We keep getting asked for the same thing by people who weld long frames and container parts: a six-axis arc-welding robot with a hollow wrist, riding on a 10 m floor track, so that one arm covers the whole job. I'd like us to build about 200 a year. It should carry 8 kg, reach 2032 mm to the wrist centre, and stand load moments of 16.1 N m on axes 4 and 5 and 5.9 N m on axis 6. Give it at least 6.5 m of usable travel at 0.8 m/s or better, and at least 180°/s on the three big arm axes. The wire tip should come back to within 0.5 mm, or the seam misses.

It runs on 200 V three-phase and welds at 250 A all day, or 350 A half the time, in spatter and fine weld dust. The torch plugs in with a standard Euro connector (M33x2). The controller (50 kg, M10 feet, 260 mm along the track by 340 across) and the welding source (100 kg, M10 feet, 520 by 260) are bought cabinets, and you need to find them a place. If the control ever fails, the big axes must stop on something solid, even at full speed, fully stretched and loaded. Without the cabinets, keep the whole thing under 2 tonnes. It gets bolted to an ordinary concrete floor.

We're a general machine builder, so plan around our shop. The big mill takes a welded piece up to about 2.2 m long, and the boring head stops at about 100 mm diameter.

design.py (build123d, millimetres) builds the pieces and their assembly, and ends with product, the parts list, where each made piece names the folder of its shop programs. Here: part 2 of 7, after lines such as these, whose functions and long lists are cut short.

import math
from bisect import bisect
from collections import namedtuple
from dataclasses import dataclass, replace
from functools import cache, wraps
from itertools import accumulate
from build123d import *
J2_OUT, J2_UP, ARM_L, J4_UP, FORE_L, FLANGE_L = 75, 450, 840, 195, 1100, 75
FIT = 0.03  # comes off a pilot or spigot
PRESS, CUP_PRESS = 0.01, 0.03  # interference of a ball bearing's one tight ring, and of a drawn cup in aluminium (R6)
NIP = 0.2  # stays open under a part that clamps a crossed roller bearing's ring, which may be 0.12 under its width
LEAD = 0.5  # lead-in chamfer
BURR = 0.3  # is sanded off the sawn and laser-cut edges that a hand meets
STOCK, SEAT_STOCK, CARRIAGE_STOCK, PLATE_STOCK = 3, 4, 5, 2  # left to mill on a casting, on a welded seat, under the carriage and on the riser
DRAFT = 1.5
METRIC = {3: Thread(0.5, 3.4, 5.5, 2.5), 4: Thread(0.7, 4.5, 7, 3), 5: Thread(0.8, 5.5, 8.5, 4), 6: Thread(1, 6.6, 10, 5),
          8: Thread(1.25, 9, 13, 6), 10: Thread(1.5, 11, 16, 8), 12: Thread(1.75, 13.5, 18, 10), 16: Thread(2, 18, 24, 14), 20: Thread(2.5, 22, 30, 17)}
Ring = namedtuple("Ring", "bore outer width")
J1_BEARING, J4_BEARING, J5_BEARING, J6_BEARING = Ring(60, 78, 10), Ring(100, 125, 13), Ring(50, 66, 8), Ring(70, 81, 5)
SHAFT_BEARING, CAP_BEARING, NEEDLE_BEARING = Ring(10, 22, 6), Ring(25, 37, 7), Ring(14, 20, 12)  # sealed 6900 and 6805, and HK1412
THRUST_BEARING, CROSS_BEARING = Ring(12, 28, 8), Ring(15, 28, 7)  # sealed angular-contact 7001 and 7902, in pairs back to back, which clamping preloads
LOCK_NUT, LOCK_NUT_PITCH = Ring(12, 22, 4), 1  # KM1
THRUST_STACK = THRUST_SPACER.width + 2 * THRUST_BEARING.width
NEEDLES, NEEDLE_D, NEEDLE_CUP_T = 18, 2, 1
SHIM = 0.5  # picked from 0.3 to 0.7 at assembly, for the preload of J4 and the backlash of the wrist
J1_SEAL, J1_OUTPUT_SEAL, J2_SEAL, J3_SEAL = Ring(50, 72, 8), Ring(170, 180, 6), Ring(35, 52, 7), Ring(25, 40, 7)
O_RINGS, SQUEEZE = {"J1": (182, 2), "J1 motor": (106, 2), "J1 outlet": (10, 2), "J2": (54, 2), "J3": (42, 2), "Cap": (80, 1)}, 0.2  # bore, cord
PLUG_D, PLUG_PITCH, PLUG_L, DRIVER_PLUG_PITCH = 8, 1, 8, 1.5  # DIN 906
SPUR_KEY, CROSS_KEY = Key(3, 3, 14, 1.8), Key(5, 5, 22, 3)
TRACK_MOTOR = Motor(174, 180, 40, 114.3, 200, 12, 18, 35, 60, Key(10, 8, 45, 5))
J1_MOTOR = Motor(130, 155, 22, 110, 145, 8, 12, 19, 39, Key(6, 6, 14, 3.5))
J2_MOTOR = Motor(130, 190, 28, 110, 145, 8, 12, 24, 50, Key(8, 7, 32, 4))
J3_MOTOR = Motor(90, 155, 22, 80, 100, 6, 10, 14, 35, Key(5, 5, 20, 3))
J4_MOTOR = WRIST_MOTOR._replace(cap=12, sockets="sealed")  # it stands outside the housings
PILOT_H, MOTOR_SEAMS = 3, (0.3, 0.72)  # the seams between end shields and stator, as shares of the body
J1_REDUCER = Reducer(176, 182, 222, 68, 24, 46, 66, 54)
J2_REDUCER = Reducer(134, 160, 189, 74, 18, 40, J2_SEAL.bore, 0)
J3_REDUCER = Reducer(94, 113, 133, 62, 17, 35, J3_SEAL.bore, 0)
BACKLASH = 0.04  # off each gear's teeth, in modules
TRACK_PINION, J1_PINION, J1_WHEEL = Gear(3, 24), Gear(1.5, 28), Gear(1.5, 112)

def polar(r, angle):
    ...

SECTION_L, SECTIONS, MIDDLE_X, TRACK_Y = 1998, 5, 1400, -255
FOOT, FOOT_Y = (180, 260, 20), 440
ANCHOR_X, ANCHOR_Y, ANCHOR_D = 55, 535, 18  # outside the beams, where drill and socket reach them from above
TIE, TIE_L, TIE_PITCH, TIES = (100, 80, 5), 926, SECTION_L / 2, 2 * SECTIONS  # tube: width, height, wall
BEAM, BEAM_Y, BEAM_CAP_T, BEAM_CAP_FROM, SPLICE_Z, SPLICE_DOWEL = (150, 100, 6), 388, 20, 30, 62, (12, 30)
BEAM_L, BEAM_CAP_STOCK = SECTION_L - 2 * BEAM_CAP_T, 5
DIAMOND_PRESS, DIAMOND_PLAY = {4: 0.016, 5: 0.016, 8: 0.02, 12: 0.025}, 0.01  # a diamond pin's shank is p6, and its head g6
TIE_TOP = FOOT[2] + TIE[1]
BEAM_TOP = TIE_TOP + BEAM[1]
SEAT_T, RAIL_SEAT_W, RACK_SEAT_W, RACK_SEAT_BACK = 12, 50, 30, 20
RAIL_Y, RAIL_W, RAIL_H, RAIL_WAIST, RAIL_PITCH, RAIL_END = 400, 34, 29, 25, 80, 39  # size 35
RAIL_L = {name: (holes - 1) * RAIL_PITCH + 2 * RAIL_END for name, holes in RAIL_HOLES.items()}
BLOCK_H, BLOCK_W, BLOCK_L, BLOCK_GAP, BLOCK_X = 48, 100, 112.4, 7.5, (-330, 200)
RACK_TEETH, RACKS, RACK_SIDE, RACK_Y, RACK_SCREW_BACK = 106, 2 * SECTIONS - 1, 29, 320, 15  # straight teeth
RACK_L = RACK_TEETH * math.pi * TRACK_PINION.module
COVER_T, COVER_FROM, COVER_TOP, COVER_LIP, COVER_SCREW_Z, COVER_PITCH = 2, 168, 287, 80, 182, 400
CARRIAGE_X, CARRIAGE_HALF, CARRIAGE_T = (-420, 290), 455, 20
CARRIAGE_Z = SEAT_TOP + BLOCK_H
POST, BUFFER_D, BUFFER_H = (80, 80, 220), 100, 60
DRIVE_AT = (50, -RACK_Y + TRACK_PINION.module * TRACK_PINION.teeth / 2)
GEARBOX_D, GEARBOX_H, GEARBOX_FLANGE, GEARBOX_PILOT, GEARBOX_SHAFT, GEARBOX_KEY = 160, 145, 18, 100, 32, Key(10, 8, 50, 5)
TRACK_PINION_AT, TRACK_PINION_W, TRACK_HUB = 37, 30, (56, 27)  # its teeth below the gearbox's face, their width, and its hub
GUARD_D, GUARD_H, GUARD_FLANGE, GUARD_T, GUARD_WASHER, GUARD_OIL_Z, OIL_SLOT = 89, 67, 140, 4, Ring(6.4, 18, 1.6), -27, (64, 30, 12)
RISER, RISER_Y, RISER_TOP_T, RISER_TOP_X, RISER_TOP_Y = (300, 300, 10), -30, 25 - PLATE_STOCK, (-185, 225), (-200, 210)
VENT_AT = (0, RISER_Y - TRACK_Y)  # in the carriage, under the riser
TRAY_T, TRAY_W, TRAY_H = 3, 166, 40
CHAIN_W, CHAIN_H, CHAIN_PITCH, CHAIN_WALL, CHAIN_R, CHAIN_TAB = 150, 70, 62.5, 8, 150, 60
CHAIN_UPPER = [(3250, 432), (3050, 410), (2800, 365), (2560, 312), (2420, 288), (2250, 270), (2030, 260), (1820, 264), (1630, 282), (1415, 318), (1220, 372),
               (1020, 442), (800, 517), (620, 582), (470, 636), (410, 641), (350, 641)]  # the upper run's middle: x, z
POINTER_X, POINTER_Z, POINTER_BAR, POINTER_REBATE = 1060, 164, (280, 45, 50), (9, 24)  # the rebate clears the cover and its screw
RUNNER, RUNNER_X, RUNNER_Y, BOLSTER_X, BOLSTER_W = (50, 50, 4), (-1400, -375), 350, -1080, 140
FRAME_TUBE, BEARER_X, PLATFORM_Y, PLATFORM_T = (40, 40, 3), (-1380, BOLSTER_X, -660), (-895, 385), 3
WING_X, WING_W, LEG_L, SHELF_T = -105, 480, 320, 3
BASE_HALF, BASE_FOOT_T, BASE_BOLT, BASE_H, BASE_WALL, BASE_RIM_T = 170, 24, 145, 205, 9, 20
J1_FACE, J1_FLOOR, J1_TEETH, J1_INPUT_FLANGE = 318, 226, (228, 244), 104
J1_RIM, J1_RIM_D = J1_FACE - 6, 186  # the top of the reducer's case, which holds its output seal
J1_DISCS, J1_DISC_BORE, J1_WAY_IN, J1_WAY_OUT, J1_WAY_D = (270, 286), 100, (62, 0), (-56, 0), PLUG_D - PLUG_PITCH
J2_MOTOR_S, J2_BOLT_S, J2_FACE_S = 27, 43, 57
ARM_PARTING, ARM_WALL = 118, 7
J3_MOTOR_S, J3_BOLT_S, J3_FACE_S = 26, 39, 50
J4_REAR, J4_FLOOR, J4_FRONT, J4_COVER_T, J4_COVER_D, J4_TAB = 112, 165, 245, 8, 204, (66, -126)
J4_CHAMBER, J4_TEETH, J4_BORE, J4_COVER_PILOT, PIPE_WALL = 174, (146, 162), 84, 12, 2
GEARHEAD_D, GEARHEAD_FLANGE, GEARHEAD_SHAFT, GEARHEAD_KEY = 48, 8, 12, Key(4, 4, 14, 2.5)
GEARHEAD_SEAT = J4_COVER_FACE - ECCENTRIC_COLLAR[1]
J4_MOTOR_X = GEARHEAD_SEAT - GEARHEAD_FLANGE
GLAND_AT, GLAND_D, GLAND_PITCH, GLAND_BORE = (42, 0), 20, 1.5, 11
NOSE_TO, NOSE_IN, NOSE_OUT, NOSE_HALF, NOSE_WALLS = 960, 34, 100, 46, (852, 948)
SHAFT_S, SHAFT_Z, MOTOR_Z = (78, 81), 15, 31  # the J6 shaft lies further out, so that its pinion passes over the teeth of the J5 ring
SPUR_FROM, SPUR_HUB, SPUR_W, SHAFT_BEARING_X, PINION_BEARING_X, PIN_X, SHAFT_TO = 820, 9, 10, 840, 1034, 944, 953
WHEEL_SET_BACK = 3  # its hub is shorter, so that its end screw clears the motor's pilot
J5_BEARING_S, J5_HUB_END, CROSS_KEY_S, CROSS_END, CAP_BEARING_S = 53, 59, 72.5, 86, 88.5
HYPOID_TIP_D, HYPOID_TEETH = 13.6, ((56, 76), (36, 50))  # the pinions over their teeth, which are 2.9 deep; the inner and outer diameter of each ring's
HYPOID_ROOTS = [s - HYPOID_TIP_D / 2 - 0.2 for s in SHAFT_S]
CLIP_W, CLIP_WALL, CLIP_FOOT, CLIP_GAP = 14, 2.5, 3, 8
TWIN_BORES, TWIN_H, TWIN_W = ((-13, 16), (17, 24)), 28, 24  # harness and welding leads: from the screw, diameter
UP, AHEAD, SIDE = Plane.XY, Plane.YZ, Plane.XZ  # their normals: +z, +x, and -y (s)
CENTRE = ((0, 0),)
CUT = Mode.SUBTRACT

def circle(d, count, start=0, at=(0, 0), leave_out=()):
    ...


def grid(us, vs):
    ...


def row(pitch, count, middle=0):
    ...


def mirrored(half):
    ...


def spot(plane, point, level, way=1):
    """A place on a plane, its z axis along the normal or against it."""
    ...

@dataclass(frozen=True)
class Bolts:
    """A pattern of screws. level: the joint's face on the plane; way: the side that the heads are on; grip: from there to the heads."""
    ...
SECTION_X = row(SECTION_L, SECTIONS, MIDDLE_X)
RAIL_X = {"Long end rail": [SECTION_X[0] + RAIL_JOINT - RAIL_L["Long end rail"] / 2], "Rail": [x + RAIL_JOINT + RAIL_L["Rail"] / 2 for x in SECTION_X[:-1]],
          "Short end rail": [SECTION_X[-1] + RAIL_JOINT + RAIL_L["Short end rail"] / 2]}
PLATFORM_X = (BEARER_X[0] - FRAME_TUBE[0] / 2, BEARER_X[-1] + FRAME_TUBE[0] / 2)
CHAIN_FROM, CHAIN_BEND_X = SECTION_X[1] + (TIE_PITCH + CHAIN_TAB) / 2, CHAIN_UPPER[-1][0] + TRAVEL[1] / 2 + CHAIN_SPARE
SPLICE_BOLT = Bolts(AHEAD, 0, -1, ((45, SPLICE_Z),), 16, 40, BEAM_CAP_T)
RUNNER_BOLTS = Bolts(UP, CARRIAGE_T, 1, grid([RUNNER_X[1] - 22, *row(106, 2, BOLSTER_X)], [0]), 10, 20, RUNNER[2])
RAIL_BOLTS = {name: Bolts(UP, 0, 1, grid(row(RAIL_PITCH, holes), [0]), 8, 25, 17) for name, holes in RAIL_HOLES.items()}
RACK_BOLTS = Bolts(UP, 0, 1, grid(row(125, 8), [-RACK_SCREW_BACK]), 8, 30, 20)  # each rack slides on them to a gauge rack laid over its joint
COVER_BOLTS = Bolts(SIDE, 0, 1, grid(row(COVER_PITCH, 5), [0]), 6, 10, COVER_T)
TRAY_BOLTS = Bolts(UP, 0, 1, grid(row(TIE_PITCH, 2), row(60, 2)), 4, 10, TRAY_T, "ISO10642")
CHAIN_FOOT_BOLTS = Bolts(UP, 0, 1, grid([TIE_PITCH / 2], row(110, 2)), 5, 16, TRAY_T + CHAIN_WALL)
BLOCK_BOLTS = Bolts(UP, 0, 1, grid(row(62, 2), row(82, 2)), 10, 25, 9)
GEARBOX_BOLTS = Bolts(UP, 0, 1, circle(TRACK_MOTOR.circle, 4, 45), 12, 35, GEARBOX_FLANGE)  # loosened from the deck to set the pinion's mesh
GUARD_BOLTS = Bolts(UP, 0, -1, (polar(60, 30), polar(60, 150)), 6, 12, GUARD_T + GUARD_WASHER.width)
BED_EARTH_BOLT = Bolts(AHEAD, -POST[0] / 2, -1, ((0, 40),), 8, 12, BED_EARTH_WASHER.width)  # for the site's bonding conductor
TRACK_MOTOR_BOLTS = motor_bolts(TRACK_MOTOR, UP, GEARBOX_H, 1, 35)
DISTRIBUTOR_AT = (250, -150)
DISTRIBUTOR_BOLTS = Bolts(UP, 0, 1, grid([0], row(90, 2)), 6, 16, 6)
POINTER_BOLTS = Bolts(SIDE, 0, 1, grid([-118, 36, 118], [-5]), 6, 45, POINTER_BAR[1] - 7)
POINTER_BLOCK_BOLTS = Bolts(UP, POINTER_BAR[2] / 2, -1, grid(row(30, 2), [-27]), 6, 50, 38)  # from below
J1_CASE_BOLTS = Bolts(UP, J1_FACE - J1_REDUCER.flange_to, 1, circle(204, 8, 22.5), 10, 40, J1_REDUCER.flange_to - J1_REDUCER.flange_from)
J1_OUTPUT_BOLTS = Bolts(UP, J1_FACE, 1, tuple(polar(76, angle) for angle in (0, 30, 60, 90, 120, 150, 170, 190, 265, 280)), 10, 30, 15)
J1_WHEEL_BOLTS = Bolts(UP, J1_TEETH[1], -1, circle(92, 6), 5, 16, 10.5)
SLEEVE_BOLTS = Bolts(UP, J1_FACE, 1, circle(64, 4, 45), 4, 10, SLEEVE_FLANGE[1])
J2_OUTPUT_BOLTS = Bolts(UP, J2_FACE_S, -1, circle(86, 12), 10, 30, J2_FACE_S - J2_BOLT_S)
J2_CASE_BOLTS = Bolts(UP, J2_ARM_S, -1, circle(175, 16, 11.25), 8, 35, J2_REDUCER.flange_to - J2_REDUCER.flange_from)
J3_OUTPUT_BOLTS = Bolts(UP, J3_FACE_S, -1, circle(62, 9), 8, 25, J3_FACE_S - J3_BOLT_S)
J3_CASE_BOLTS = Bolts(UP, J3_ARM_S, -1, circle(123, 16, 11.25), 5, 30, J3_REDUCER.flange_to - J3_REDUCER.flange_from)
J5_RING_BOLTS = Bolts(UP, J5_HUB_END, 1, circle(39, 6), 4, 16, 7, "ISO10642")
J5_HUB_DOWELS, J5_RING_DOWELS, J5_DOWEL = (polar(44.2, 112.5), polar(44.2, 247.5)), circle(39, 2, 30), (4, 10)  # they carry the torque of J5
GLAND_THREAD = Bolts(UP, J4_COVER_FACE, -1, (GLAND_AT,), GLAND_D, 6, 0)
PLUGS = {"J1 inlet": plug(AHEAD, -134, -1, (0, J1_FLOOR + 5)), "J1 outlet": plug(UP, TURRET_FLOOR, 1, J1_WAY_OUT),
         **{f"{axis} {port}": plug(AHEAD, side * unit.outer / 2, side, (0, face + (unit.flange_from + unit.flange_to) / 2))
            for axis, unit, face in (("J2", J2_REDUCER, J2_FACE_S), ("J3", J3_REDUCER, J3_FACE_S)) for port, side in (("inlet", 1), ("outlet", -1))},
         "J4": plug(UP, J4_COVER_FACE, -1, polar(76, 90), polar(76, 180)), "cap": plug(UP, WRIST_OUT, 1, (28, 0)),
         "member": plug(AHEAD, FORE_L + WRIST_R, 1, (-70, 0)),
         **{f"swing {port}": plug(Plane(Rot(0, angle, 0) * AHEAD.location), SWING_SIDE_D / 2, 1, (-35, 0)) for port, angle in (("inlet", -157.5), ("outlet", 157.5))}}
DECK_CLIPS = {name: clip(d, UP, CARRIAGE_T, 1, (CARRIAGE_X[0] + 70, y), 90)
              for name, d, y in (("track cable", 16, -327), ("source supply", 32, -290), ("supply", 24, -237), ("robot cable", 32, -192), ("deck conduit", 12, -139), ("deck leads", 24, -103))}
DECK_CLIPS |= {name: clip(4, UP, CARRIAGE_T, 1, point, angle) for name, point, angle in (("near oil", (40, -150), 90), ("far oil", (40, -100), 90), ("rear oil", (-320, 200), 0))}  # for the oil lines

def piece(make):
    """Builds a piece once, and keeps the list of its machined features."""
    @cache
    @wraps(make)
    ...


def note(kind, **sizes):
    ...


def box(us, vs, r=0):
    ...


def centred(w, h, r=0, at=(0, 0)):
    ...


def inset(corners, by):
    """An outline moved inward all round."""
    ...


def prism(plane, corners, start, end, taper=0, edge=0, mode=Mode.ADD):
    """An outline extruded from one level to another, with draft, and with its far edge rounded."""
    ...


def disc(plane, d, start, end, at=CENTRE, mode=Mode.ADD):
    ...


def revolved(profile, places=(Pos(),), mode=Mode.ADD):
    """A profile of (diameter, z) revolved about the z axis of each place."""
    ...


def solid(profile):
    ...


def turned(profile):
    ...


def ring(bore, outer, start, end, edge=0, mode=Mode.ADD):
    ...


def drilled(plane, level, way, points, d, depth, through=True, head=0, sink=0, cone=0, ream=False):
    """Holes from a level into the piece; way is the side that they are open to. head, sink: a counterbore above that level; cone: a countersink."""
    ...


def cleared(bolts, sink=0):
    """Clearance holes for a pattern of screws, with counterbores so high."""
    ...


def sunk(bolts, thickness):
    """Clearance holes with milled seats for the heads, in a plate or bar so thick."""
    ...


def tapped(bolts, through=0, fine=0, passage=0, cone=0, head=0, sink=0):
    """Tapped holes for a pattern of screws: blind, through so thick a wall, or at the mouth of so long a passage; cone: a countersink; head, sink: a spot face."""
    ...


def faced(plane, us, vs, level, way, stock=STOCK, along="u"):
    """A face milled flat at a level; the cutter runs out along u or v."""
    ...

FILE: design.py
def edges_broken(plane, corners, level, way):
    """A milled chamfer round a rectangular face that looks that way."""
    (u0, v0, r), (u1, v1, _) = corners[0], corners[2]
    note("edge", places=[spot(plane, ((u0 + u1) / 2, (v0 + v1) / 2), level, way)], size=(u1 - u0, v1 - v0), r=r, lead=LEAD)
    foot = level - way * LEAD
    add(prism(plane, inset(corners, -1), foot, level, mode=Mode.PRIVATE) - prism(plane, corners, foot, level, 45, mode=Mode.PRIVATE), mode=CUT)


def deburred(part, axis, *ends):
    """Breaks the outer edges of the faces at these ends of a piece."""
    chamfer([edge for k in ends for edge in part.faces().sort_by(axis)[k].outer_wire().edges()], BURR)


def keyway(shaft, key, start, end, twin=False):
    """A hub's keyway toward +x, and its twin opposite."""
    top = shaft / 2 + key.height - key.depth + 0.3
    note("keyway", width=key.width, to=top, start=start, end=end)
    prism(UP, box((-top if twin else 0, top), row(key.width, 2)), start, end, mode=CUT)


def fitted_key(shaft, key, middle):
    """A key in its shaft, toward +x."""
    with BuildSketch(AHEAD.offset(shaft / 2 - key.depth), mode=Mode.PRIVATE) as sketch:
        with Locations((0, middle)):
            SlotOverall(key.length, key.width, rotation=90)
    extrude(sketch.sketch, key.height)


def flank(module, count, backlash, radius):
    """Half the angle of an involute tooth at a radius, in degrees."""
    base = module * count / 2 * math.cos(math.radians(20))
    involute = lambda angle: math.tan(angle) - angle
    return math.degrees((math.pi / 2 - backlash) / count + involute(math.radians(20)) - involute(math.acos(min(base / radius, 1))))


def toothed(gear, start, end):
    """Cuts the gaps of a spur gear; a tooth stands on +x."""
    note("teeth", gear=gear, start=start, end=end)
    m, count, _ = gear
    root, tip = m * (count / 2 - 1.25), m * (count / 2 + 1.05)
    low = max(root, m * count / 2 * math.cos(math.radians(20)))
    radii = [low + (tip - low) * k for k in (0, 0.12, 0.35, 0.65, 1)]
    sides = [[polar(r, middle + way * flank(*gear, r)) for r in [root, *radii]] for middle, way in ((0, 1), (360 / count, -1))]
    with BuildLine(mode=Mode.PRIVATE) as pitch:
        for side in sides:
            if low > root:
                Line(*side[:2])
            ThreePointArc(*side[1:4])
            ThreePointArc(*side[3:])
        Line(sides[0][0], sides[1][0])
        Line(sides[0][-1], polar(tip, -flank(*gear, tip)))
    teeth = Wire([edge.rotate(Axis.Z, 360 * k / count) for k in range(count) for edge in pitch.edges()])
    extrude(Pos(0, 0, start) * Face(Wire.make_circle(tip + m), [teeth]), end - start, dir=(0, 0, 1), mode=CUT, clean=False)


def tip_d(gear):
    return gear.module * (gear.teeth + 2)


def folded(plane, path, t, start, end):
    """Sheet bent to an inside radius of its thickness; path is its middle, seen along the bends."""
    note("folded", plane=plane, path=path, t=t)
    with BuildSketch(plane.offset(start), mode=Mode.PRIVATE) as section:
        with BuildLine() as line:
            FilletPolyline(*path, radius=1.5 * t)
        trace(line.line, line_width=t)
    extrude(section.sketch, end - start, dir=plane.z_dir)


def box_tube(plane, size, start, end):
    w, h, wall = size
    prism(plane, centred(w, h, 2 * wall), start, end)
    prism(plane, centred(w - 2 * wall, h - 2 * wall, wall), start, end, mode=CUT)


def screw_boss(bolts, foot):
    """Bosses in a plastic shell for screws that form their own thread."""
    disc(bolts.plane, 3 * bolts.d, foot, bolts.level, bolts.points)
    disc(bolts.plane, 0.8 * bolts.d, bolts.level - (bolts.length - bolts.grip + 1), bolts.level, bolts.points, CUT)


def limb_section(z, back, front, outer, inner, fullness):
    """A section of the upper arm: two full, rounded halves that lean in from the parting."""
    x, half, edges = (back + front) / 2, (front - back) / 2, []
    for high in (outer - ARM_PARTING, inner - ARM_PARTING):
        lean = math.tan(math.radians(2 * DRAFT)) * abs(high)
        turns = [k * math.pi / 400 for k in range(401)]
        rise = [abs(math.sin(t)) ** (2 / fullness) if 0 < k < 400 else 0 for k, t in enumerate(turns)]
        fine = [Vector(x + (half - lean * r) * math.copysign(abs(math.cos(t)) ** (2 / fullness), math.cos(t)), -ARM_PARTING - high * r, z) for t, r in zip(turns, rise)]
        run = [0, *accumulate((b - a).length for a, b in zip(fine, fine[1:]))]
        spots = [(bisect(run, run[-1] * k / 12) - 1, run[-1] * k / 12) for k in range(1, 12)]
        points = [fine[0], *(fine[i] + (fine[i + 1] - fine[i]) * ((s - run[i]) / (run[i + 1] - run[i])) for i, s in spots), fine[-1]]
        ways = [Vector(-lean, -way * high, 0).normalized() * (run[-1] / 12) for way in (1, -1)]
        edges.append(Edge.make_spline(points, ways, parameters=list(range(13)), scale=False))
    return Wire(edges)


def sheet_deburred(cut, t):
    """Breaks both edges of these cut faces of a folded sheet."""
    chamfer([edge for face in cut for edge in face.edges() if edge.length > 1.1 * t], BURR)


def eased(rows, count):
    """Rows at even steps, along curves that pass through the given ones and never overshoot them."""
    steps = [math.hypot(b[0] - a[0], max(abs(v - u) for u, v in zip(a[1:5], b[1:5]))) for a, b in zip(rows, rows[1:])]
    rates = [[(v - u) / h for u, v in zip(a, b)] for a, b, h in zip(rows, rows[1:], steps)]
    slopes = [rates[0], *([2 * p * q / (p + q) if p * q > 0 else 0 for p, q in zip(a, b)] for a, b in zip(rates, rates[1:])), rates[-1]]
    for i in range(count):
        s, k = i * sum(steps) / (count - 1), 0
        while k < len(steps) - 1 and s > steps[k]:
            s, k = s - steps[k], k + 1
        t, h = s / steps[k], steps[k]
        yield [(1 + 2 * t) * (1 - t) ** 2 * a + t * (1 - t) ** 2 * h * p + t * t * (3 - 2 * t) * b + t * t * (t - 1) * h * q for a, b, p, q in zip(rows[k], rows[k + 1], slopes[k], slopes[k + 1])]


def limb(rows, count):
    return Solid.make_loft([limb_section(*each) for each in eased(rows, count)])


# ---------------------------------------------------------------- standard parts
@piece
def make_screw(standard, d, length):
    with BuildPart() as screw:
        head = {"ISO4762": lambda: [(METRIC[d].head, d, d / 10), (METRIC[d].head, 0), (d, 0)],
                "ISO10642": lambda: [(2.24 * d, 0), (d, -0.62 * d)],
                "TAPPING": lambda: [(1.9 * d, 0.7 * d, d / 4), (1.9 * d, 0), (d, 0)]}.get(standard, lambda: [(d, 0)])()
        revolved(solid([*head, (d, -length, d / 10)]))
        with BuildSketch(UP.offset(head[0][1])):
            RegularPolygon((1.5 * d if standard == "ISO4017" else METRIC[d].socket if standard == "ISO4762" else 0.6 * d if standard == "ISO10642" else 0.5 * d) / 2, 6, major_radius=False)
        if standard == "ISO4017":
            extrude(amount=0.625 * d)
        else:
            extrude(amount=-0.5 * d, mode=CUT)
    return screw.part


@piece
def make_washer(size):
    with BuildPart() as washer:
        ring(size.bore, size.outer, 0, size.width)
    return washer.part


@piece
def make_nut(size):
    with BuildPart() as nut:
        with BuildSketch():
            RegularPolygon(size.outer / 2, 6, major_radius=False)
            Circle(size.bore / 2, mode=CUT)
        extrude(amount=size.width)
    return nut.part


@piece
def make_pin(d, length):
    with BuildPart() as pin:
        revolved(solid([(d, 0, d / 10), (d, length, d / 10)]))
    return pin.part


@piece
def make_key(key):
    with BuildPart() as part:
        with BuildSketch():
            SlotOverall(key.length, key.width)
        extrude(amount=key.height)
        chamfer(part.faces().filter_by(Axis.Z).edges(), 0.2)
    return part.part


@piece
def make_outer_ring(size):
    with BuildPart() as outer:
        ring(size.bore + 0.32 * (size.outer - size.bore) + 0.1, size.outer - 1, 0.3, size.width - 0.3)  # rolling elements and shields
        ring(size.outer - 0.32 * (size.outer - size.bore), size.outer, 0, size.width, 0.3)
    return outer.part


@piece
def make_inner_ring(size):
    with BuildPart() as inner:
        ring(size.bore, size.bore + 0.32 * (size.outer - size.bore), 0, size.width, 0.3)
    return inner.part


@piece
def make_race(size, outside):
    """A ring of an open thin-section ball bearing."""
    pitch, ball = (size.bore + size.outer) / 2, (size.outer - size.bore) / 4
    with BuildPart() as race:
        ring(*((pitch + 0.6 * ball, size.outer) if outside else (size.bore, pitch - 0.6 * ball)), 0, size.width, 0.04 * size.width)
        with Locations((0, 0, size.width / 2)):
            Torus(pitch / 2, 0.52 * ball, mode=CUT)
    return race.part


@piece
def make_balls(size, count):
    pitch, ball = (size.bore + size.outer) / 2, (size.outer - size.bore) / 4
    with BuildPart() as balls:
        ring(pitch - 0.35 * ball, pitch + 0.35 * ball, size.width / 2 - 0.2 * ball, size.width / 2 + 0.6 * ball)  # the cage
        with Locations((0, 0, size.width / 2)), PolarLocations(pitch / 2, count):
            Sphere(ball / 2)
    return balls.part


@piece
def make_needle_cup():
    bore, outer, width = NEEDLE_BEARING
    with BuildPart() as cup:
        Cylinder(outer / 2, width)
        fillet(cup.edges().filter_by(GeomType.CIRCLE), 0.8 * NEEDLE_CUP_T)
        Cylinder(outer / 2 - NEEDLE_CUP_T, width - 2 * NEEDLE_CUP_T, mode=CUT)
        Cylinder(bore / 2 + 0.2 * NEEDLE_D, width, mode=CUT)  # the lips keep the cage in
    return Pos(0, 0, width / 2) * cup.part


@piece
def make_needles():
    bore, _, width = NEEDLE_BEARING
    middle, room = (bore + NEEDLE_D) / 2, width - 2 * NEEDLE_CUP_T
    with BuildPart() as needles:
        Cylinder(middle + 0.25 * NEEDLE_D, room - 0.2)  # the cage
        Cylinder(middle - 0.2 * NEEDLE_D, room, mode=CUT)
        with PolarLocations(middle, NEEDLES):
            Cylinder(NEEDLE_D / 2 - 0.01, room - 0.4 * NEEDLE_D - 0.6)
    return Pos(0, 0, width / 2) * needles.part


@piece
def make_o_ring(name):
    bore, cord = O_RINGS[name]
    with BuildPart() as o_ring:
        Torus((bore + cord) / 2, cord / 2)
    return o_ring.part


@piece
def make_seal(size):
    """A rotary shaft seal: its back is on z = 0, and its lip bears on the shaft."""
    bore, outer, width = size
    wall = (outer - bore) / 4
    with BuildPart() as seal:
        revolved([(outer, 0, 0.3), (outer, width, 0.3), (outer - wall, width), (outer - wall, width / 4), (bore + 2 * wall, width / 4),
                  (bore + 1.4 * wall, 0.9 * width), (bore + 0.4 * wall, 0.9 * width), (bore, 0.7 * width), (bore, 0.6 * width), (bore + wall, 0)])
    return seal.part


def loop_centre(d):
    return CLIP_GAP + CLIP_WALL + d / 2, CLIP_WALL + d / 2


@piece
def make_clip(d):
    """Its screw is the z axis, and the cables run along y."""
    with BuildPart() as part:
        prism(UP, box((-CLIP_W / 2, loop_centre(d)[0] + 3), row(CLIP_W - 2, 2), 3), 0, CLIP_FOOT)
        disc(SIDE, d + 2 * CLIP_WALL - 0.4, -CLIP_W / 2, CLIP_W / 2, [loop_centre(d)])
        disc(SIDE, d, -CLIP_W / 2, CLIP_W / 2, [loop_centre(d)], CUT)
        disc(UP, METRIC[5].clear, 0, CLIP_FOOT, mode=CUT)
    return part.part


@piece
def make_twin_clamp():
    (left, small), (right, large) = TWIN_BORES
    with BuildPart() as clamp:
        prism(SIDE, box((left - small / 2 - 4, right + large / 2 + 4), (0, TWIN_H), 4), -TWIN_W / 2, TWIN_W / 2)
        for x, d in TWIN_BORES:
            disc(SIDE, d, -TWIN_W / 2, TWIN_W / 2, [(x, TWIN_H / 2)], CUT)
        disc(UP, METRIC[6].clear, 0, TWIN_H, mode=CUT)
    return clamp.part


@piece
def make_gland():
    with BuildPart() as gland:
        revolved(solid([(GLAND_D, -GLAND_THREAD.length, LEAD), (GLAND_D, 22, 3)]))
        with BuildSketch(UP, UP.offset(10)):
            RegularPolygon(12, 6, major_radius=False)
        extrude(amount=6)
        disc(UP, GLAND_BORE, 8, 22, mode=CUT)
        disc(UP, GLAND_BORE + 4, -GLAND_THREAD.length, 8, mode=CUT)
    return gland.part


# ---------------------------------------------------------------- servomotors: the flange's face is z = 0, the shaft points up
def motor_sockets(motor):
    """The mouths of the power and the encoder socket, each with its z axis pointing out."""
    if motor.sockets != "side":
        return [spot(UP, p, -motor.body - motor.cap - 2, -1) for p in (grid([18], row(14, 2)) if motor.sockets == "open" else ((-7, -12), (7, 12)))]
    return [spot(AHEAD, (u, 24 - motor.body), motor.side / 2 + 10) for u in row(motor.side / 4, 2)]


@piece
def make_motor_case(motor):
    half, corner = motor.side / 2, (motor.circle - METRIC[motor.screw].head - 2) / math.sqrt(2) - motor.side / 2
    body = mirrored([(half, corner, 2), (corner, half, 2), (-corner, half, 2), (-half, corner, 2)])
    with BuildPart() as case:
        prism(UP, centred(motor.side, motor.side, motor.side / 12), 0, -motor.flange)
        prism(UP, body, -motor.flange, -motor.body)
        disc(UP, 1.3 * motor.side, -motor.body, 0, mode=Mode.INTERSECT)
        revolved(solid([(motor.pilot - FIT, 0), (motor.pilot - FIT, PILOT_H, LEAD)]))
        if motor == TRACK_MOTOR:
            with BuildSketch(*(UP.offset(-share * motor.body) for share in MOTOR_SEAMS)):
                Rectangle(motor.side + 2, motor.side + 2)
                Polygon(*[c[:2] for c in inset(body, 1)], align=None, mode=CUT)
            extrude(amount=2, mode=CUT)
        if motor.sockets == "side":
            for socket in motor_sockets(motor):
                prism(Plane(socket), centred(motor.side / 5, motor.side / 5, 3), 0, -16)
        disc(UP, 0.5 * motor.side + 1, -0.68 * motor.body, -0.16 * motor.body, mode=CUT)  # the stator's bore
        disc(UP, 0.7 * motor.side, -motor.body, -0.78 * motor.body, mode=CUT)  # the brake's room
        disc(UP, motor.shaft + 6.06, -motor.body, PILOT_H, mode=CUT)
        disc(UP, METRIC[motor.screw].clear, -motor.flange, 0, circle(motor.circle, 4, 45), CUT)
    return case.part


@piece
def make_motor_rotor(motor):
    journal, drum = motor.shaft + 6, 0.5 * motor.side
    shoulder = J1_TEETH[0] - 1 - BASE_H if motor == J1_MOTOR else PILOT_H + 2
    with BuildPart() as rotor:
        revolved(solid([(journal, -motor.body - motor.cap / 2), (journal, -0.68 * motor.body + 0.05), (drum, -0.68 * motor.body + 0.05), (drum, -0.16 * motor.body - 0.05),
                        (journal, -0.16 * motor.body - 0.05), (journal, shoulder), (motor.shaft - 0.02, shoulder), (motor.shaft - 0.02, motor.reach, LEAD)]))
        fitted_key(motor.shaft, motor.key, motor.reach - 1.5 - motor.key.length / 2)
        if motor == J1_MOTOR:
            tapped(J1_END_BOLT)
    return rotor.part


@piece
def make_motor_brake(motor):
    with BuildPart() as brake:
        ring(motor.shaft + 6.2, 0.7 * motor.side, -motor.body, -0.78 * motor.body)
        ring(0.55 * motor.side, motor.side, -0.85 * motor.body, -0.82 * motor.body, mode=CUT)  # the friction disc between armature and plate
    return brake.part


@piece
def make_motor_encoder(motor):
    end = -motor.body - motor.cap
    with BuildPart() as cap:
        if motor.sockets != "side":
            revolved(solid([(motor.side - 2, -motor.body), (motor.side - 2, end, 1)]))
            for socket in motor_sockets(motor):
                prism(Plane(socket), centred(9, 12, 1) if motor.sockets == "open" else centred(20, 20, 6), 0, -3)
        else:
            revolved(solid([(0.72 * motor.side, -motor.body), (0.7 * motor.side, end + 0.6 * motor.cap), (0.52 * motor.side, end, 2)]))
        disc(UP, motor.shaft + 7, -motor.body - motor.cap / 2 - 1, -motor.body, mode=CUT)
    return cap.part


# A screw and a thick washer hold each keyed gear against its shaft's shoulder.
END_WASHERS = {3: Ring(3.2, 13, 1), 5: Ring(5.3, 15, 1.2), 8: Ring(8.4, 25, 5), 12: Ring(13, 40, 8)}
J1_END_BOLT = Bolts(UP, J1_MOTOR.reach, 1, CENTRE, 8, 20, 1 + END_WASHERS[8].width)
TRACK_END_BOLT = Bolts(UP, 1 - TRACK_PINION_AT - TRACK_PINION_W, -1, CENTRE, 12, 30, 1 + END_WASHERS[12].width)
J4_END_BOLT = Bolts(UP, J4_TEETH[1] + 0.5, 1, CENTRE, 5, 10, 0.5 + END_WASHERS[5].width)
WHEEL_END_BOLT = Bolts(UP, SPUR_FROM + WHEEL_SET_BACK + 0.5 - NOSE_TO, -1, CENTRE, 3, 8, 0.5 + END_WASHERS[3].width)
CROSS_WASHER = Ring(5.3, 20, 2)
J6_END_BOLT = Bolts(UP, CROSS_END - 0.5, 1, CENTRE, 5, 10, 0.5 + CROSS_WASHER.width)


# ---------------------------------------------------------------- reducers, on their joint's axis
REDUCERS = {"J1": (J1_REDUCER, J1_FACE, -1, J1_CASE_BOLTS, J1_OUTPUT_BOLTS), "J2": (J2_REDUCER, J2_FACE_S, 1, J2_CASE_BOLTS, J2_OUTPUT_BOLTS),
            "J3": (J3_REDUCER, J3_FACE_S, 1, J3_CASE_BOLTS, J3_OUTPUT_BOLTS)}


def carrier_profile(joint, play=0):
    """The carrier's outside: a waist between the two angular-contact bearings."""
    unit, face, way, *_ = REDUCERS[joint]
    wide, waist = unit.body - 16 + 2 * play, unit.body - 34 + 2 * play
    return [(d, face + way * z) for d, z in [(wide, 6), (wide, 22 + play), (waist, 28 + play), (waist, unit.length - 16 - play), (wide, unit.length - 10 - play), (wide, unit.length)]]


@piece
def make_reducer_case(joint):
    unit, face, way, bolts, _ = REDUCERS[joint]
    outside = [(unit.body, 6), (unit.body, unit.flange_from), (unit.outer, unit.flange_from, 1), (unit.outer, unit.flange_to, 1), (unit.body - FIT, unit.flange_to), (unit.body - FIT, unit.length, 1)]
    with BuildPart() as case:
        revolved([*((d, face + way * z, *edge) for d, z, *edge in outside), *carrier_profile(joint, 0.04)[::-1]])
        if unit.bore:
            ring(J1_OUTPUT_SEAL.outer, J1_RIM_D, face - unit.flange_from, J1_RIM)
            disc(UP, J1_OUTPUT_SEAL.outer, J1_RIM - LEAD - J1_OUTPUT_SEAL.width, J1_RIM, mode=CUT)
        else:
            revolved(solid([(unit.body - 4, face + unit.length + 1.6), (unit.body - 4, face + unit.length), (unit.body - 12, face + unit.length), (unit.body - 12, face + unit.length + 0.4)]))  # grease cover
            for port in ("inlet", "outlet"):
                tapped(PLUGS[f"{joint} {port}"], fine=PLUG_PITCH)
        cleared(bolts)
    return case.part


@piece
def make_reducer_carrier(joint):
    unit, face, way, _, bolts = REDUCERS[joint]
    with BuildPart() as carrier:
        revolved(solid([(unit.output - FIT, face, LEAD), (unit.output - FIT, face + way * 5.5), (unit.body - 16, face + way * 5.5), *carrier_profile(joint)[1:]]))
        if unit.bore:
            disc(UP, J1_OUTPUT_SEAL.bore, J1_RIM - J1_OUTPUT_SEAL.width, face)  # the seal's land
        disc(UP, unit.bore or unit.input + 0.08, face, face + way * unit.length, mode=CUT)
        disc(UP, unit.input + 0.08, face + way * 30, face + way * unit.length, mode=CUT)
        disc(UP, unit.input + 9, face + way * (unit.length - 18.05), face + way * (unit.length - 7.95), mode=CUT)  # the first stage's room
        tapped(bolts)
        if unit.bore:
            tapped(SLEEVE_BOLTS)
            ring(J1_DISC_BORE, unit.body, *J1_DISCS, mode=CUT)  # the discs' room, between the main bearings
            disc(UP, J1_WAY_D, face - unit.length, J1_DISCS[0], [J1_WAY_IN], CUT)
            disc(UP, J1_WAY_D, J1_DISCS[1], face, [J1_WAY_OUT], CUT)
    return carrier.part

@piece
def make_reducer_input(joint):
    unit, face, way, *_ = REDUCERS[joint]
    with BuildPart() as gear:
        disc(UP, unit.input + 8, face + way * (unit.length - 18), face + way * (unit.length - 8))
        if unit.bore:
            disc(UP, unit.input, J1_TEETH[1], face - 31)
            disc(UP, J1_INPUT_FLANGE, J1_TEETH[1], J1_TEETH[1] + 5.5)
            disc(UP, unit.bore, J1_TEETH[1], face, mode=CUT)
            tapped(J1_WHEEL_BOLTS, 5.5)
        else:
            motor, seat = (J2_MOTOR, J2_MOTOR_S) if joint == "J2" else (J3_MOTOR, J3_MOTOR_S)
            revolved(solid([(unit.input, seat + PILOT_H + 3, 1.5), (unit.input, face + unit.length - 0.5)]))
            disc(UP, motor.shaft, seat, seat + motor.reach + 1, mode=CUT)
            keyway(motor.shaft, motor.key, seat, seat + motor.reach + 1)
    return gear.part


@piece
def make_track_gearbox_case():
    """Its face on the carriage is z = 0."""
    with BuildPart() as case:
        revolved(solid([(GEARBOX_PILOT - FIT, -8, LEAD), (GEARBOX_PILOT - FIT, 0), (GEARBOX_D, 0), (GEARBOX_D, GEARBOX_H - 25)]))
        prism(UP, centred(TRACK_MOTOR.side, TRACK_MOTOR.side, 16), 0, GEARBOX_FLANGE)
        prism(UP, centred(TRACK_MOTOR.side, TRACK_MOTOR.side, 16), GEARBOX_H - 25, GEARBOX_H)
        revolved(solid([(40.06, -8), (40.06, 29.95), (101, 29.95), (101, 82.05), (46, 82.05), (46, GEARBOX_H - 4), (TRACK_MOTOR.pilot, GEARBOX_H - 4), (TRACK_MOTOR.pilot, GEARBOX_H)]), mode=CUT)
        cleared(GEARBOX_BOLTS)
        tapped(TRACK_MOTOR_BOLTS, 25)
    return case.part


@piece
def make_track_gearbox_output():
    shoulder = TRACK_HUB[1] - TRACK_PINION_AT
    with BuildPart() as output:
        revolved(solid([(GEARBOX_SHAFT - 0.02, TRACK_END_BOLT.level, LEAD), (GEARBOX_SHAFT - 0.02, shoulder), (40, shoulder), (40, 30), (100, 30), (100, 70)]))
        fitted_key(GEARBOX_SHAFT, GEARBOX_KEY, (TRACK_END_BOLT.level + shoulder) / 2)
        tapped(TRACK_END_BOLT)
    return output.part


@piece
def make_track_gearbox_sun():
    with BuildPart() as sun:
        revolved(solid([(60, 70.05), (60, 82), (45.94, 82), (45.94, GEARBOX_H - 6)]))
        disc(UP, TRACK_MOTOR.shaft, GEARBOX_H - TRACK_MOTOR.reach - 1, GEARBOX_H, mode=CUT)
        keyway(TRACK_MOTOR.shaft, TRACK_MOTOR.key, GEARBOX_H - TRACK_MOTOR.reach - 1, GEARBOX_H)
    return sun.part


@piece
def make_gearhead_case():
    front = J4_TEETH[0] - 3
    with BuildPart() as case:
        prism(UP, centred(J4_MOTOR.side, J4_MOTOR.side, 5), J4_MOTOR_X, GEARHEAD_SEAT)
        revolved(solid([(J4_MOTOR.pilot - FIT, GEARHEAD_SEAT), (J4_MOTOR.pilot - FIT, J4_REAR - 1, LEAD), (GEARHEAD_D, J4_REAR - 1), (GEARHEAD_D, front, 1)]))
        revolved(solid([(J4_MOTOR.pilot, J4_MOTOR_X), (J4_MOTOR.pilot, J4_MOTOR_X + 4), (18.06, J4_MOTOR_X + 4), (18.06, front - 22.05), (41, front - 22.05), (41, front - 7.95), (17.06, front - 7.95), (17.06, front)]), mode=CUT)
        disc(UP, METRIC[J4_MOTOR.screw].clear, J4_MOTOR_X, GEARHEAD_SEAT, circle(J4_MOTOR.circle, 4, 45), CUT)
    return case.part


@piece
def make_gearhead_output():
    front = J4_TEETH[0] - 3
    with BuildPart() as output:
        revolved(solid([(40, front - 17), (40, front - 8), (17, front - 8), (17, front + 2), (GEARHEAD_SHAFT - 0.02, front + 2), (GEARHEAD_SHAFT - 0.02, J4_END_BOLT.level, LEAD)]))
        fitted_key(GEARHEAD_SHAFT, GEARHEAD_KEY, sum(J4_TEETH) / 2)
        tapped(J4_END_BOLT)
    return output.part


@piece
def make_gearhead_sun():
    front, shaft = J4_TEETH[0] - 3, J4_MOTOR.shaft
    with BuildPart() as sun:
        revolved(solid([(18, J4_MOTOR_X + 7), (18, front - 22), (26, front - 22), (26, front - 17.05)]))
        disc(UP, shaft, J4_MOTOR_X, J4_MOTOR_X + J4_MOTOR.reach + 1, mode=CUT)
        keyway(shaft, J4_MOTOR.key, J4_MOTOR_X, J4_MOTOR_X + J4_MOTOR.reach + 1)
    return sun.part


# The hypoid gears are bought as lapped pairs. Their teeth are smooth bands, the pinions' drawn at the tips and the rings' at the roots
@piece
def make_j5_hypoid_ring():
    clamp, web, (toe, heel), root = J5_BEARING_S + J5_BEARING.width, J5_RING_BOLTS.level + J5_RING_BOLTS.grip, HYPOID_TEETH[0], HYPOID_ROOTS[0]
    with BuildPart() as gear:
        revolved([(25, J5_HUB_END + NIP), (J5_BEARING.bore - FIT, J5_HUB_END + NIP, 0.3), (J5_BEARING.bore - FIT, clamp), (toe, clamp), (toe + 4, web - 1), (heel, web - 1, 1),
                  (heel, root), (toe, root), (toe - 4, web), (25, web)])
        cleared(J5_RING_BOLTS)
        disc(UP, J5_DOWEL[0], J5_HUB_END, web, J5_RING_DOWELS, CUT)
    return gear.part


@piece
def make_j6_hypoid_ring():
    """Its hub runs on into a bearing in the wrist's cap, so that its teeth are carried on both sides."""
    back, (toe, heel), root, end = J5_RING_BOLTS.level + J5_RING_BOLTS.grip + 1, HYPOID_TEETH[1], HYPOID_ROOTS[1], CAP_BEARING_S + CAP_BEARING.width
    hub, journal, recess = CAP_BEARING.bore + 2, CAP_BEARING.bore + PRESS, CROSS_WASHER.outer + 0.5
    with BuildPart() as gear:
        revolved([(CROSS_BEARING.bore, J5_HUB_END + SHIM, 0.3), (24, J5_HUB_END + SHIM), (24, back), (heel, back, LEAD), (heel, root), (toe, root), (toe, root - 1), (hub, root - 1),
                  (hub, CAP_BEARING_S), (journal, CAP_BEARING_S), (journal, end, LEAD), (recess, end), (recess, CROSS_END), (CROSS_BEARING.bore, CROSS_END)])
        keyway(CROSS_BEARING.bore, CROSS_KEY, J5_HUB_END, CROSS_END, twin=True)
    return gear.part


@piece
def make_hypoid_pinion(teeth):
    """Along z from the wrist member's rear face. Its head passes through the needle bearing, and lies over the teeth of its ring."""
    head = FORE_L - NOSE_TO - math.sqrt((sum(teeth) / 4) ** 2 - SHAFT_Z ** 2)
    seat, tail, d, thread, journal = PINION_BEARING_X - NOSE_TO, SHAFT_BEARING.bore, THRUST_BEARING.bore, SHAFT_TO - NOSE_TO + 1, NEEDLE_BEARING.bore - 0.004  # h5
    with BuildPart() as pinion:
        revolved(solid([(tail, thread - 17, LEAD), (tail, thread), (d, thread, LEAD), (d, THRUST_STACK), (16, THRUST_STACK), (16, 22), (journal, 25), (journal, seat + NEEDLE_BEARING.width + 1),
                        (12, seat + NEEDLE_BEARING.width + 4), (12, head - 8), (HYPOID_TIP_D, head - 6), (HYPOID_TIP_D, head + 4, 1)]))
        disc(AHEAD, 3, -d, d, [(0, PIN_X - NOSE_TO)], CUT)
    return pinion.part


@piece
def make_lock_nut():
    with BuildPart() as nut:
        revolved([(LOCK_NUT.bore, 0), (17, 0), (LOCK_NUT.outer, -1), (LOCK_NUT.outer, -LOCK_NUT.width), (LOCK_NUT.bore, -LOCK_NUT.width)])
        with PolarLocations(LOCK_NUT.outer / 2, 4):
            Box(4, 3, 2 * LOCK_NUT.width, mode=CUT)
    return nut.part


# ---------------------------------------------------------------- track
def shifted(bolts, offsets, level=None):
    """The pattern repeated at offsets, for the piece that it is screwed to."""
    points = tuple((u + du, v + dv) for du, dv in offsets for u, v in bolts.points)
    return replace(bolts, points=points, level=bolts.level if level is None else level)


def together(clips):
    """The screws of several clips on one face, as one pattern."""
    bolts = [each.bolt for each in clips.values()]
    return replace(bolts[0], points=tuple(bolt.points[0] for bolt in bolts))


@piece
def make_foot():
    with BuildPart() as foot:
        prism(UP, centred(*FOOT[:2], 10), 0, FOOT[2])
        drilled(UP, FOOT[2], 1, grid(row(2 * ANCHOR_X, 2), [FOOT_Y - ANCHOR_Y]), ANCHOR_D, FOOT[2])  # for M16 anchor studs, on whose nuts the bed is levelled before it is grouted
    return foot.part


@piece
def make_tie():
    with BuildPart() as tie:
        box_tube(SIDE, TIE, -TIE_L / 2, TIE_L / 2)
        deburred(tie, Axis.Y, 0, -1)
        for bolts in (TRAY_BOLTS, CHAIN_FOOT_BOLTS):
            tapped(replace(bolts, level=TIE[1] / 2, points=grid([0], sorted({v + RISER_Y - TRACK_Y for _, v in bolts.points}))), TIE[2])
    return tie.part


@piece
def make_beam():
    middle_z = BEAM_TOP - BEAM[1] / 2
    with BuildPart() as beam:
        box_tube(AHEAD, BEAM, -BEAM_L / 2, BEAM_L / 2)
        tapped(shifted(COVER_BOLTS, [(0, COVER_SCREW_Z - middle_z)], BEAM[0] / 2), BEAM[2])
        tapped(shifted(POINTER_BOLTS, [(POINTER_X - MIDDLE_X, POINTER_Z - middle_z)], BEAM[0] / 2), BEAM[2])
    return beam.part


@piece
def make_beam_cap():
    """Closes a beam, and is the flange to the next section: one screw goes in from each side. It is faced and reamed on the welded section"""
    with BuildPart() as cap:
        prism(AHEAD, box(row(BEAM[0], 2), (BEAM_CAP_FROM, BEAM_TOP), 2 * BEAM[2]), -BEAM_CAP_T, BEAM_CAP_STOCK)
        deburred(cap, Axis.X, 0)
        faced(AHEAD, row(BEAM[0], 2), (BEAM_CAP_FROM, BEAM_TOP), 0, 1, BEAM_CAP_STOCK)
        edges_broken(AHEAD, box(row(BEAM[0], 2), (BEAM_CAP_FROM, BEAM_TOP), 2 * BEAM[2]), 0, 1)
        drilled(AHEAD, 0, 1, SPLICE_BOLT.points, METRIC[SPLICE_BOLT.d].clear, BEAM_CAP_T)
        tapped(replace(SPLICE_BOLT, way=1, points=[(-y, z) for y, z in SPLICE_BOLT.points]), BEAM_CAP_T)
        drilled(AHEAD, 0, 1, [(0, SPLICE_Z)], SPLICE_DOWEL[0], BEAM_CAP_T, ream=True)
    return cap.part


@piece
def make_diamond_pin(d, length):
    """The second dowel of a pair. Its free half is relieved along x, which points to the first, so that it only keeps the piece from turning"""
    with BuildPart() as pin:
        revolved(solid([(d + DIAMOND_PRESS[d], 0, d / 12), (d + DIAMOND_PRESS[d], length / 2), (d - DIAMOND_PLAY, length / 2), (d - DIAMOND_PLAY, length, d / 12)]))
        for side in (1, -1):
            prism(UP, [(0, 0.7 * d), (side * 0.4 * d, 0), (0, -0.7 * d), (side * d, -0.7 * d), (side * d, 0.7 * d)], length / 2, length, mode=CUT)
    return pin.part


@piece
def make_rail_seat():
    """What is left standing of its stock is the shoulder that the rail is pushed against."""
    with BuildPart() as seat:
        prism(UP, centred(SECTION_L - 2, RAIL_SEAT_W), -SEAT_T, SEAT_STOCK)
        faced(UP, row(SECTION_L, 2), (-RAIL_W / 2, RAIL_SEAT_W / 2 + SEAT_STOCK), 0, 1, SEAT_STOCK)
        for name, x in (("Long end rail", SECTION_X[0]), ("Short end rail", SECTION_X[-1])):
            tapped(shifted(RAIL_BOLTS[name], [(RAIL_X[name][0] - x, 0)]), SEAT_T)
    return seat.part


@piece
def make_rack_seat():
    """With a shoulder for the backs of the two racks that meet on it."""
    with BuildPart() as seat:
        prism(UP, centred(int(RACK_L) - 4, RACK_SEAT_W, at=(0, -RACK_SEAT_BACK)), -SEAT_T, SEAT_STOCK)
        faced(UP, row(RACK_L, 2), (TRACK_PINION.module - RACK_SIDE, 0), 0, 1, SEAT_STOCK)
        tapped(replace(RACK_BOLTS, points=sorted((u - math.copysign(TIE_PITCH / 2, u), v) for u, v in RACK_BOLTS.points)), SEAT_T)
    return seat.part


@piece
def make_rack():
    """Its pitch line is the x axis, and each end lies in the middle of a gap."""
    m, lean = TRACK_PINION.module, math.tan(math.radians(20))
    half = m * (math.pi / 2 + BACKLASH) / 2
    with BuildPart() as rack:
        prism(UP, box(row(RACK_L - 0.4, 2), (m - RACK_SIDE, m)), 0, RACK_SIDE)
        with BuildSketch():
            with GridLocations(math.pi * m, 0, RACK_TEETH + 1, 1):
                Polygon((1.25 * m * lean - half, -1.25 * m), (half - 1.25 * m * lean, -1.25 * m), (half + m * lean, m), (-half - m * lean, m), align=None)
        extrude(amount=RACK_SIDE, mode=CUT)
        sunk(RACK_BOLTS, RACK_SIDE)
    return rack.part


def rail_section(play=0):
    w, waist = RAIL_W / 2 + play, RAIL_WAIST / 2 + play
    half = [(w, 0), (w, 9 + play), (waist, 13 + play), (waist, 17 - play), (w, 21 - play), (w, RAIL_H - 3 + play), (w - 3, RAIL_H + play)]
    return [*half, *((-u, v) for u, v in reversed(half))]


@piece
def make_rail(name):
    bolts = RAIL_BOLTS[name]
    with BuildPart() as rail:
        prism(AHEAD, rail_section(), *row(RAIL_L[name] - 0.2, 2))
        drilled(UP, bolts.grip, 1, bolts.points, 9, bolts.grip, head=14, sink=RAIL_H - bolts.grip)
    return rail.part


@piece
def make_block():
    """Its top is z = 0."""
    with BuildPart() as block:
        prism(UP, centred(80, BLOCK_W, 2), -18, 0)
        prism(UP, centred(BLOCK_L, 68, 3), BLOCK_GAP - BLOCK_H, -1)
        prism(AHEAD, [(u, v - BLOCK_H) for u, v in rail_section(0.04)], -BLOCK_L, BLOCK_L, mode=CUT)
        tapped(BLOCK_BOLTS, 18)
    return block.part


@piece
def make_track_cover():
    """Its origin is the middle screw, on the beam's side."""
    top = COVER_TOP - COVER_SCREW_Z - COVER_T / 2
    with BuildPart() as cover:
        folded(AHEAD, [(-COVER_T / 2, COVER_FROM - COVER_SCREW_Z), (-COVER_T / 2, top), (COVER_LIP - COVER_T, top)], COVER_T, *row(SECTION_L - 2, 2))
        sheet_deburred([*cover.faces().filter_by(Axis.X), cover.faces().sort_by(Axis.Z)[0], cover.faces().sort_by(Axis.Y)[-1]], COVER_T)
        disc(SIDE, 7, 0, COVER_T, COVER_BOLTS.points, CUT)
    return cover.part


@piece
def make_tray():
    side = (TRAY_W - TRAY_T) / 2
    with BuildPart() as tray:
        folded(AHEAD, [(-side, TRAY_H), (-side, TRAY_T / 2), (side, TRAY_T / 2), (side, TRAY_H)], TRAY_T, *row(SECTION_L - 2, 2))
        sheet_deburred([*tray.faces().filter_by(Axis.X), *tray.faces().group_by(Axis.Z)[-1]], TRAY_T)
        disc(UP, 7, 0, TRAY_T, CHAIN_FOOT_BOLTS.points, CUT)
        cleared(TRAY_BOLTS)
    return tray.part


CHAIN_LOW = TIE_TOP + TRAY_T + CHAIN_H / 2


@cache
def chain_pins():
    """The pins of the energy chain (x, z), from its fixed end round the bend to the carriage."""
    bend = [(CHAIN_BEND_X + u, CHAIN_LOW + CHAIN_R + v) for u, v in (polar(CHAIN_R, angle) for angle in range(-90, 91, 10))]
    path = [Vector(p) for p in [(CHAIN_FROM, CHAIN_LOW), *bend, *CHAIN_UPPER]]
    run = [0, *accumulate((b - a).length for a, b in zip(path, path[1:]))]
    links = round(run[-2] / CHAIN_PITCH)
    spots = [(bisect(run, run[-2] * k / links) - 1, run[-2] * k / links) for k in range(links)]
    return [*(path[i] + (path[i + 1] - path[i]) * ((s - run[i]) / (run[i + 1] - run[i])) for i, s in spots), *path[-2:]]


def chain_side(offset, groove):
    """One side of the chain's outline, with a groove between each two lids."""
    pins, points = chain_pins(), []
    for k, pin in enumerate(pins):
        ways = [(b - a).normalized() for a, b in zip(pins[max(k - 1, 0):k + 1], pins[max(k, 1):k + 2])]
        normals = [Vector(-way.Y, way.X) for way in ways]
        middle = (normals[0] + normals[-1]).normalized()
        if groove and len(ways) > 1:
            points += [pin - ways[0] * 8 + normals[0] * offset, pin + middle * (offset - math.copysign(groove, offset)), pin + ways[1] * 8 + normals[1] * offset]
        else:
            points.append(pin + middle * (offset / middle.dot(normals[0])))
    return [(p.X, p.Y) for p in points]


@piece
def make_chain():
    """An enclosed nylon energy chain with its two end brackets, bought by length; its links are one solid"""
    (end_x, end_z), half = CHAIN_UPPER[-1], CHAIN_H / 2
    with BuildPart() as chain:
        prism(SIDE, chain_side(half, 4) + chain_side(-half, 4)[::-1], -CHAIN_W / 2, CHAIN_W / 2)
        prism(SIDE, chain_side(half - CHAIN_WALL, 0) + chain_side(CHAIN_WALL - half, 0)[::-1], CHAIN_WALL - CHAIN_W / 2, CHAIN_W / 2 - CHAIN_WALL, mode=CUT)
        for x, z in ((CHAIN_FROM, CHAIN_LOW), (end_x, end_z)):
            prism(UP, box((x - CHAIN_TAB, x), row(CHAIN_W, 2)), z - half, z - half + CHAIN_WALL)
            disc(UP, METRIC[CHAIN_FOOT_BOLTS.d].clear, z - half, z, [(x - CHAIN_TAB / 2, v) for _, v in CHAIN_FOOT_BOLTS.points], CUT)
            prism(UP, box((x, x + 12), row(CHAIN_W - CHAIN_WALL, 2)), z - half + CHAIN_WALL / 2, z + 4)  # strain relief, where its cables leave
    return chain.part


BUFFER_STUD = Bolts(AHEAD, POST[0] / 2, 1, ((0, CARRIAGE_Z + CARRIAGE_T / 2 - TIE_TOP),), 16, 45, 0)


@piece
def make_stop_post():
    with BuildPart() as post:
        prism(UP, centred(*POST[:2]), 0, POST[2])
        tapped(BUFFER_STUD)
        tapped(BED_EARTH_BOLT)
    return post.part


@piece
def make_buffer():
    """Rubber between two steel plates, as one solid"""
    with BuildPart() as buffer:
        revolved(solid([(BUFFER_STUD.d, -BUFFER_STUD.length, 1), (BUFFER_STUD.d, 0), (BUFFER_D, 0), (BUFFER_D, BUFFER_H, 3)]))
    return buffer.part


@piece
def make_pointer_bar():
    """The bar on the near beam that carries the pointer at which the torch's tip is checked."""
    (length, depth, height), top = POINTER_BAR, POINTER_BLOCK_BOLTS.level
    with BuildPart() as bar:
        prism(SIDE, centred(length, height), 0, depth)
        faced(SIDE, row(length, 2), (top - POINTER_REBATE[1], top - POINTER_REBATE[1] + height), POINTER_REBATE[0], -1, POINTER_REBATE[0])
        edges_broken(SIDE, centred(length, height), depth, 1)
        edges_broken(UP, box(row(length, 2), (-depth, -POINTER_REBATE[0])), top, 1)
        edges_broken(UP, box(row(length, 2), (-depth, 0)), -top, -1)
        cleared(POINTER_BOLTS, depth - POINTER_BOLTS.grip)
        cleared(POINTER_BLOCK_BOLTS, height - POINTER_BLOCK_BOLTS.grip)
    return bar.part


POINTER_BLOCK, POINTER_D, POINTER_L, POINTER_SEAT = (50, 80, 50), 5, 56, 15
POINTER_AT, POINTER_BLOCK_AT = (0, -14), (0, -4 - POINTER_BLOCK[1] / 2)
POINTER_TOP = POINTER_BLOCK_BOLTS.level + POINTER_BLOCK[2]
GAUGE_BOLT = Bolts(SIDE, POINTER_BLOCK[1] / 2 - POINTER_BLOCK_AT[1], 1, ((0, POINTER_TOP - POINTER_BLOCK[2] / 2),), 8, 12, 0)  # for the arm of a dial gauge


@piece
def make_pointer_block():
    plan = centred(*POINTER_BLOCK[:2], at=POINTER_BLOCK_AT)
    with BuildPart() as block:
        prism(UP, plan, POINTER_BLOCK_BOLTS.level, POINTER_TOP)
        edges_broken(UP, plan, POINTER_TOP, 1)
        edges_broken(UP, plan, POINTER_BLOCK_BOLTS.level, -1)
        edges_broken(SIDE, centred(POINTER_BLOCK[0], POINTER_BLOCK[2], at=GAUGE_BOLT.points[0]), GAUGE_BOLT.level, 1)
        tapped(POINTER_BLOCK_BOLTS)
        tapped(GAUGE_BOLT)
        drilled(UP, POINTER_TOP, 1, [POINTER_AT], POINTER_D, POINTER_SEAT, through=False, ream=True)
    return block.part


@piece
def make_pointer():
    with BuildPart() as pointer:
        turned(solid([(POINTER_D + 0.03, 0, LEAD), (POINTER_D + 0.03, POINTER_SEAT - 1), (8, POINTER_SEAT - 1), (8, POINTER_L - 25), (1, POINTER_L)]))
    return pointer.part


BLOCK_PORT_IN = 26  # a rear block's oil port, inward of its rail
OIL_HOLES = (*grid([BLOCK_X[0] + 110], row(2 * (RAIL_Y - BLOCK_PORT_IN), 2)), (DRIVE_AT[0] + 120, DRIVE_AT[1]))
RUNNERS = grid([0], row(2 * RUNNER_Y, 2))


@piece
def make_carriage():
    """The blocks' seats, which are milled after welding, are z = 0; the origin is over the track's middle."""
    with BuildPart() as plate:
        prism(UP, box(CARRIAGE_X, row(2 * CARRIAGE_HALF, 2), 15), -CARRIAGE_STOCK, CARRIAGE_T)
        deburred(plate, Axis.Z, 0, -1)
        disc(UP, GEARBOX_PILOT + 2, -CARRIAGE_STOCK, CARRIAGE_T, [DRIVE_AT], CUT)  # with play to set the pinion's mesh
        disc(UP, 60, -CARRIAGE_STOCK, CARRIAGE_T, [VENT_AT], CUT)
        for hole in OIL_HOLES:  # so long that the oil lines slant through clear of the edges
            prism(UP, centred(*OIL_SLOT, hole), -CARRIAGE_STOCK, CARRIAGE_T, mode=CUT)
        faced(UP, CARRIAGE_X, (-CARRIAGE_HALF - 1, BLOCK_W / 2 - RAIL_Y), 0, -1, CARRIAGE_STOCK)  # the near blocks lie against its edge
        faced(UP, CARRIAGE_X, row(BLOCK_W + 12, 2, RAIL_Y), 0, -1, CARRIAGE_STOCK)  # the far ones find their place from their rail
        sunk(shifted(BLOCK_BOLTS, grid(BLOCK_X, row(2 * RAIL_Y, 2))), CARRIAGE_T)
        tapped(shifted(replace(RUNNER_BOLTS, points=RUNNER_BOLTS.points[:1]), RUNNERS), CARRIAGE_T + CARRIAGE_STOCK)
        tapped(shifted(GEARBOX_BOLTS, [DRIVE_AT], CARRIAGE_T), CARRIAGE_T + CARRIAGE_STOCK)
        tapped(shifted(GUARD_BOLTS, [DRIVE_AT], -CARRIAGE_STOCK))
        tapped(shifted(DISTRIBUTOR_BOLTS, [DISTRIBUTOR_AT], CARRIAGE_T))
        tapped(together(DECK_CLIPS))
    return plate.part


@piece
def make_bolster():
    """Carries the platform on a third pair of blocks, which are greased by hand, and meets the rear buffer"""
    with BuildPart() as bolster:
        prism(UP, centred(BOLSTER_W, 2 * CARRIAGE_HALF, at=(BOLSTER_X, 0)), 0, CARRIAGE_T)
        sunk(shifted(BLOCK_BOLTS, grid([BOLSTER_X], row(2 * RAIL_Y, 2))), CARRIAGE_T)
        tapped(shifted(replace(RUNNER_BOLTS, points=RUNNER_BOLTS.points[1:]), RUNNERS), CARRIAGE_T)
    return bolster.part


@piece
def make_runner():
    """Ties the bolster to the carriage. Its screws go in through its top wall"""
    with BuildPart() as runner:
        box_tube(AHEAD.shift_origin((0, 0, CARRIAGE_T + RUNNER[1] / 2)), RUNNER, *RUNNER_X)
        drilled(UP, CARRIAGE_T + RUNNER[1], 1, RUNNER_BOLTS.points, METRIC[RUNNER_BOLTS.d].head + 2, RUNNER[2])
        cleared(RUNNER_BOLTS)
    return runner.part


def frame_tube(length, open_ends=False):
    with BuildPart() as tube:
        box_tube(UP, FRAME_TUBE, 0, length)
        if open_ends:
            deburred(tube, Axis.Z, 0, -1)
    return tube.part


@piece
def make_bearer():
    """Lies across the runners, high enough to pass over buffer and post."""
    return frame_tube(PLATFORM_Y[1] - PLATFORM_Y[0], True)


@piece
def make_outrigger():
    return frame_tube(WING_X - PLATFORM_X[1])


@piece
def make_shelf_leg():
    return frame_tube(LEG_L)


@piece
def make_shelf_rail():
    return frame_tube(PLATFORM_X[1] - PLATFORM_X[0], True)


@piece
def make_shelf_rung():
    return frame_tube(WING_W - 2 * FRAME_TUBE[0])


@piece
def make_platform():
    """The controller stands on its wing, beside the track motor."""
    (rear, front), (near, far) = PLATFORM_X, PLATFORM_Y
    with BuildPart() as platform:
        prism(UP, [(rear, near, 6), (WING_X, near, 6), (WING_X, near + WING_W, 6), (front, near + WING_W, 6), (front, far, 6), (rear, far, 6)], 0, PLATFORM_T)
        deburred(platform, Axis.Z, 0, -1)
        disc(UP, METRIC[10].clear, 0, PLATFORM_T, grid(row(260, 2, WING_X - 170), row(340, 2, near + WING_W / 2)), CUT)  # for the controller's feet
        disc(UP, METRIC[RUNNER_BOLTS.d].head + 2, 0, PLATFORM_T, [p for p in shifted(RUNNER_BOLTS, RUNNERS).points if p[0] < front], CUT)  # over the runners' screws
    return platform.part


@piece
def make_shelf():
    """The welding source stands on it."""
    middle = PLATFORM_Y[0] + WING_W / 2
    with BuildPart() as shelf:
        prism(UP, inset(box(PLATFORM_X, row(WING_W, 2, middle), 14), 8), 0, SHELF_T)  # set in, for the fillet weld
        deburred(shelf, Axis.Z, 0, -1)
        disc(UP, METRIC[10].clear, 0, SHELF_T, grid(row(520, 2, sum(PLATFORM_X) / 2), row(260, 2, middle - 50)), CUT)  # for its feet
    return shelf.part
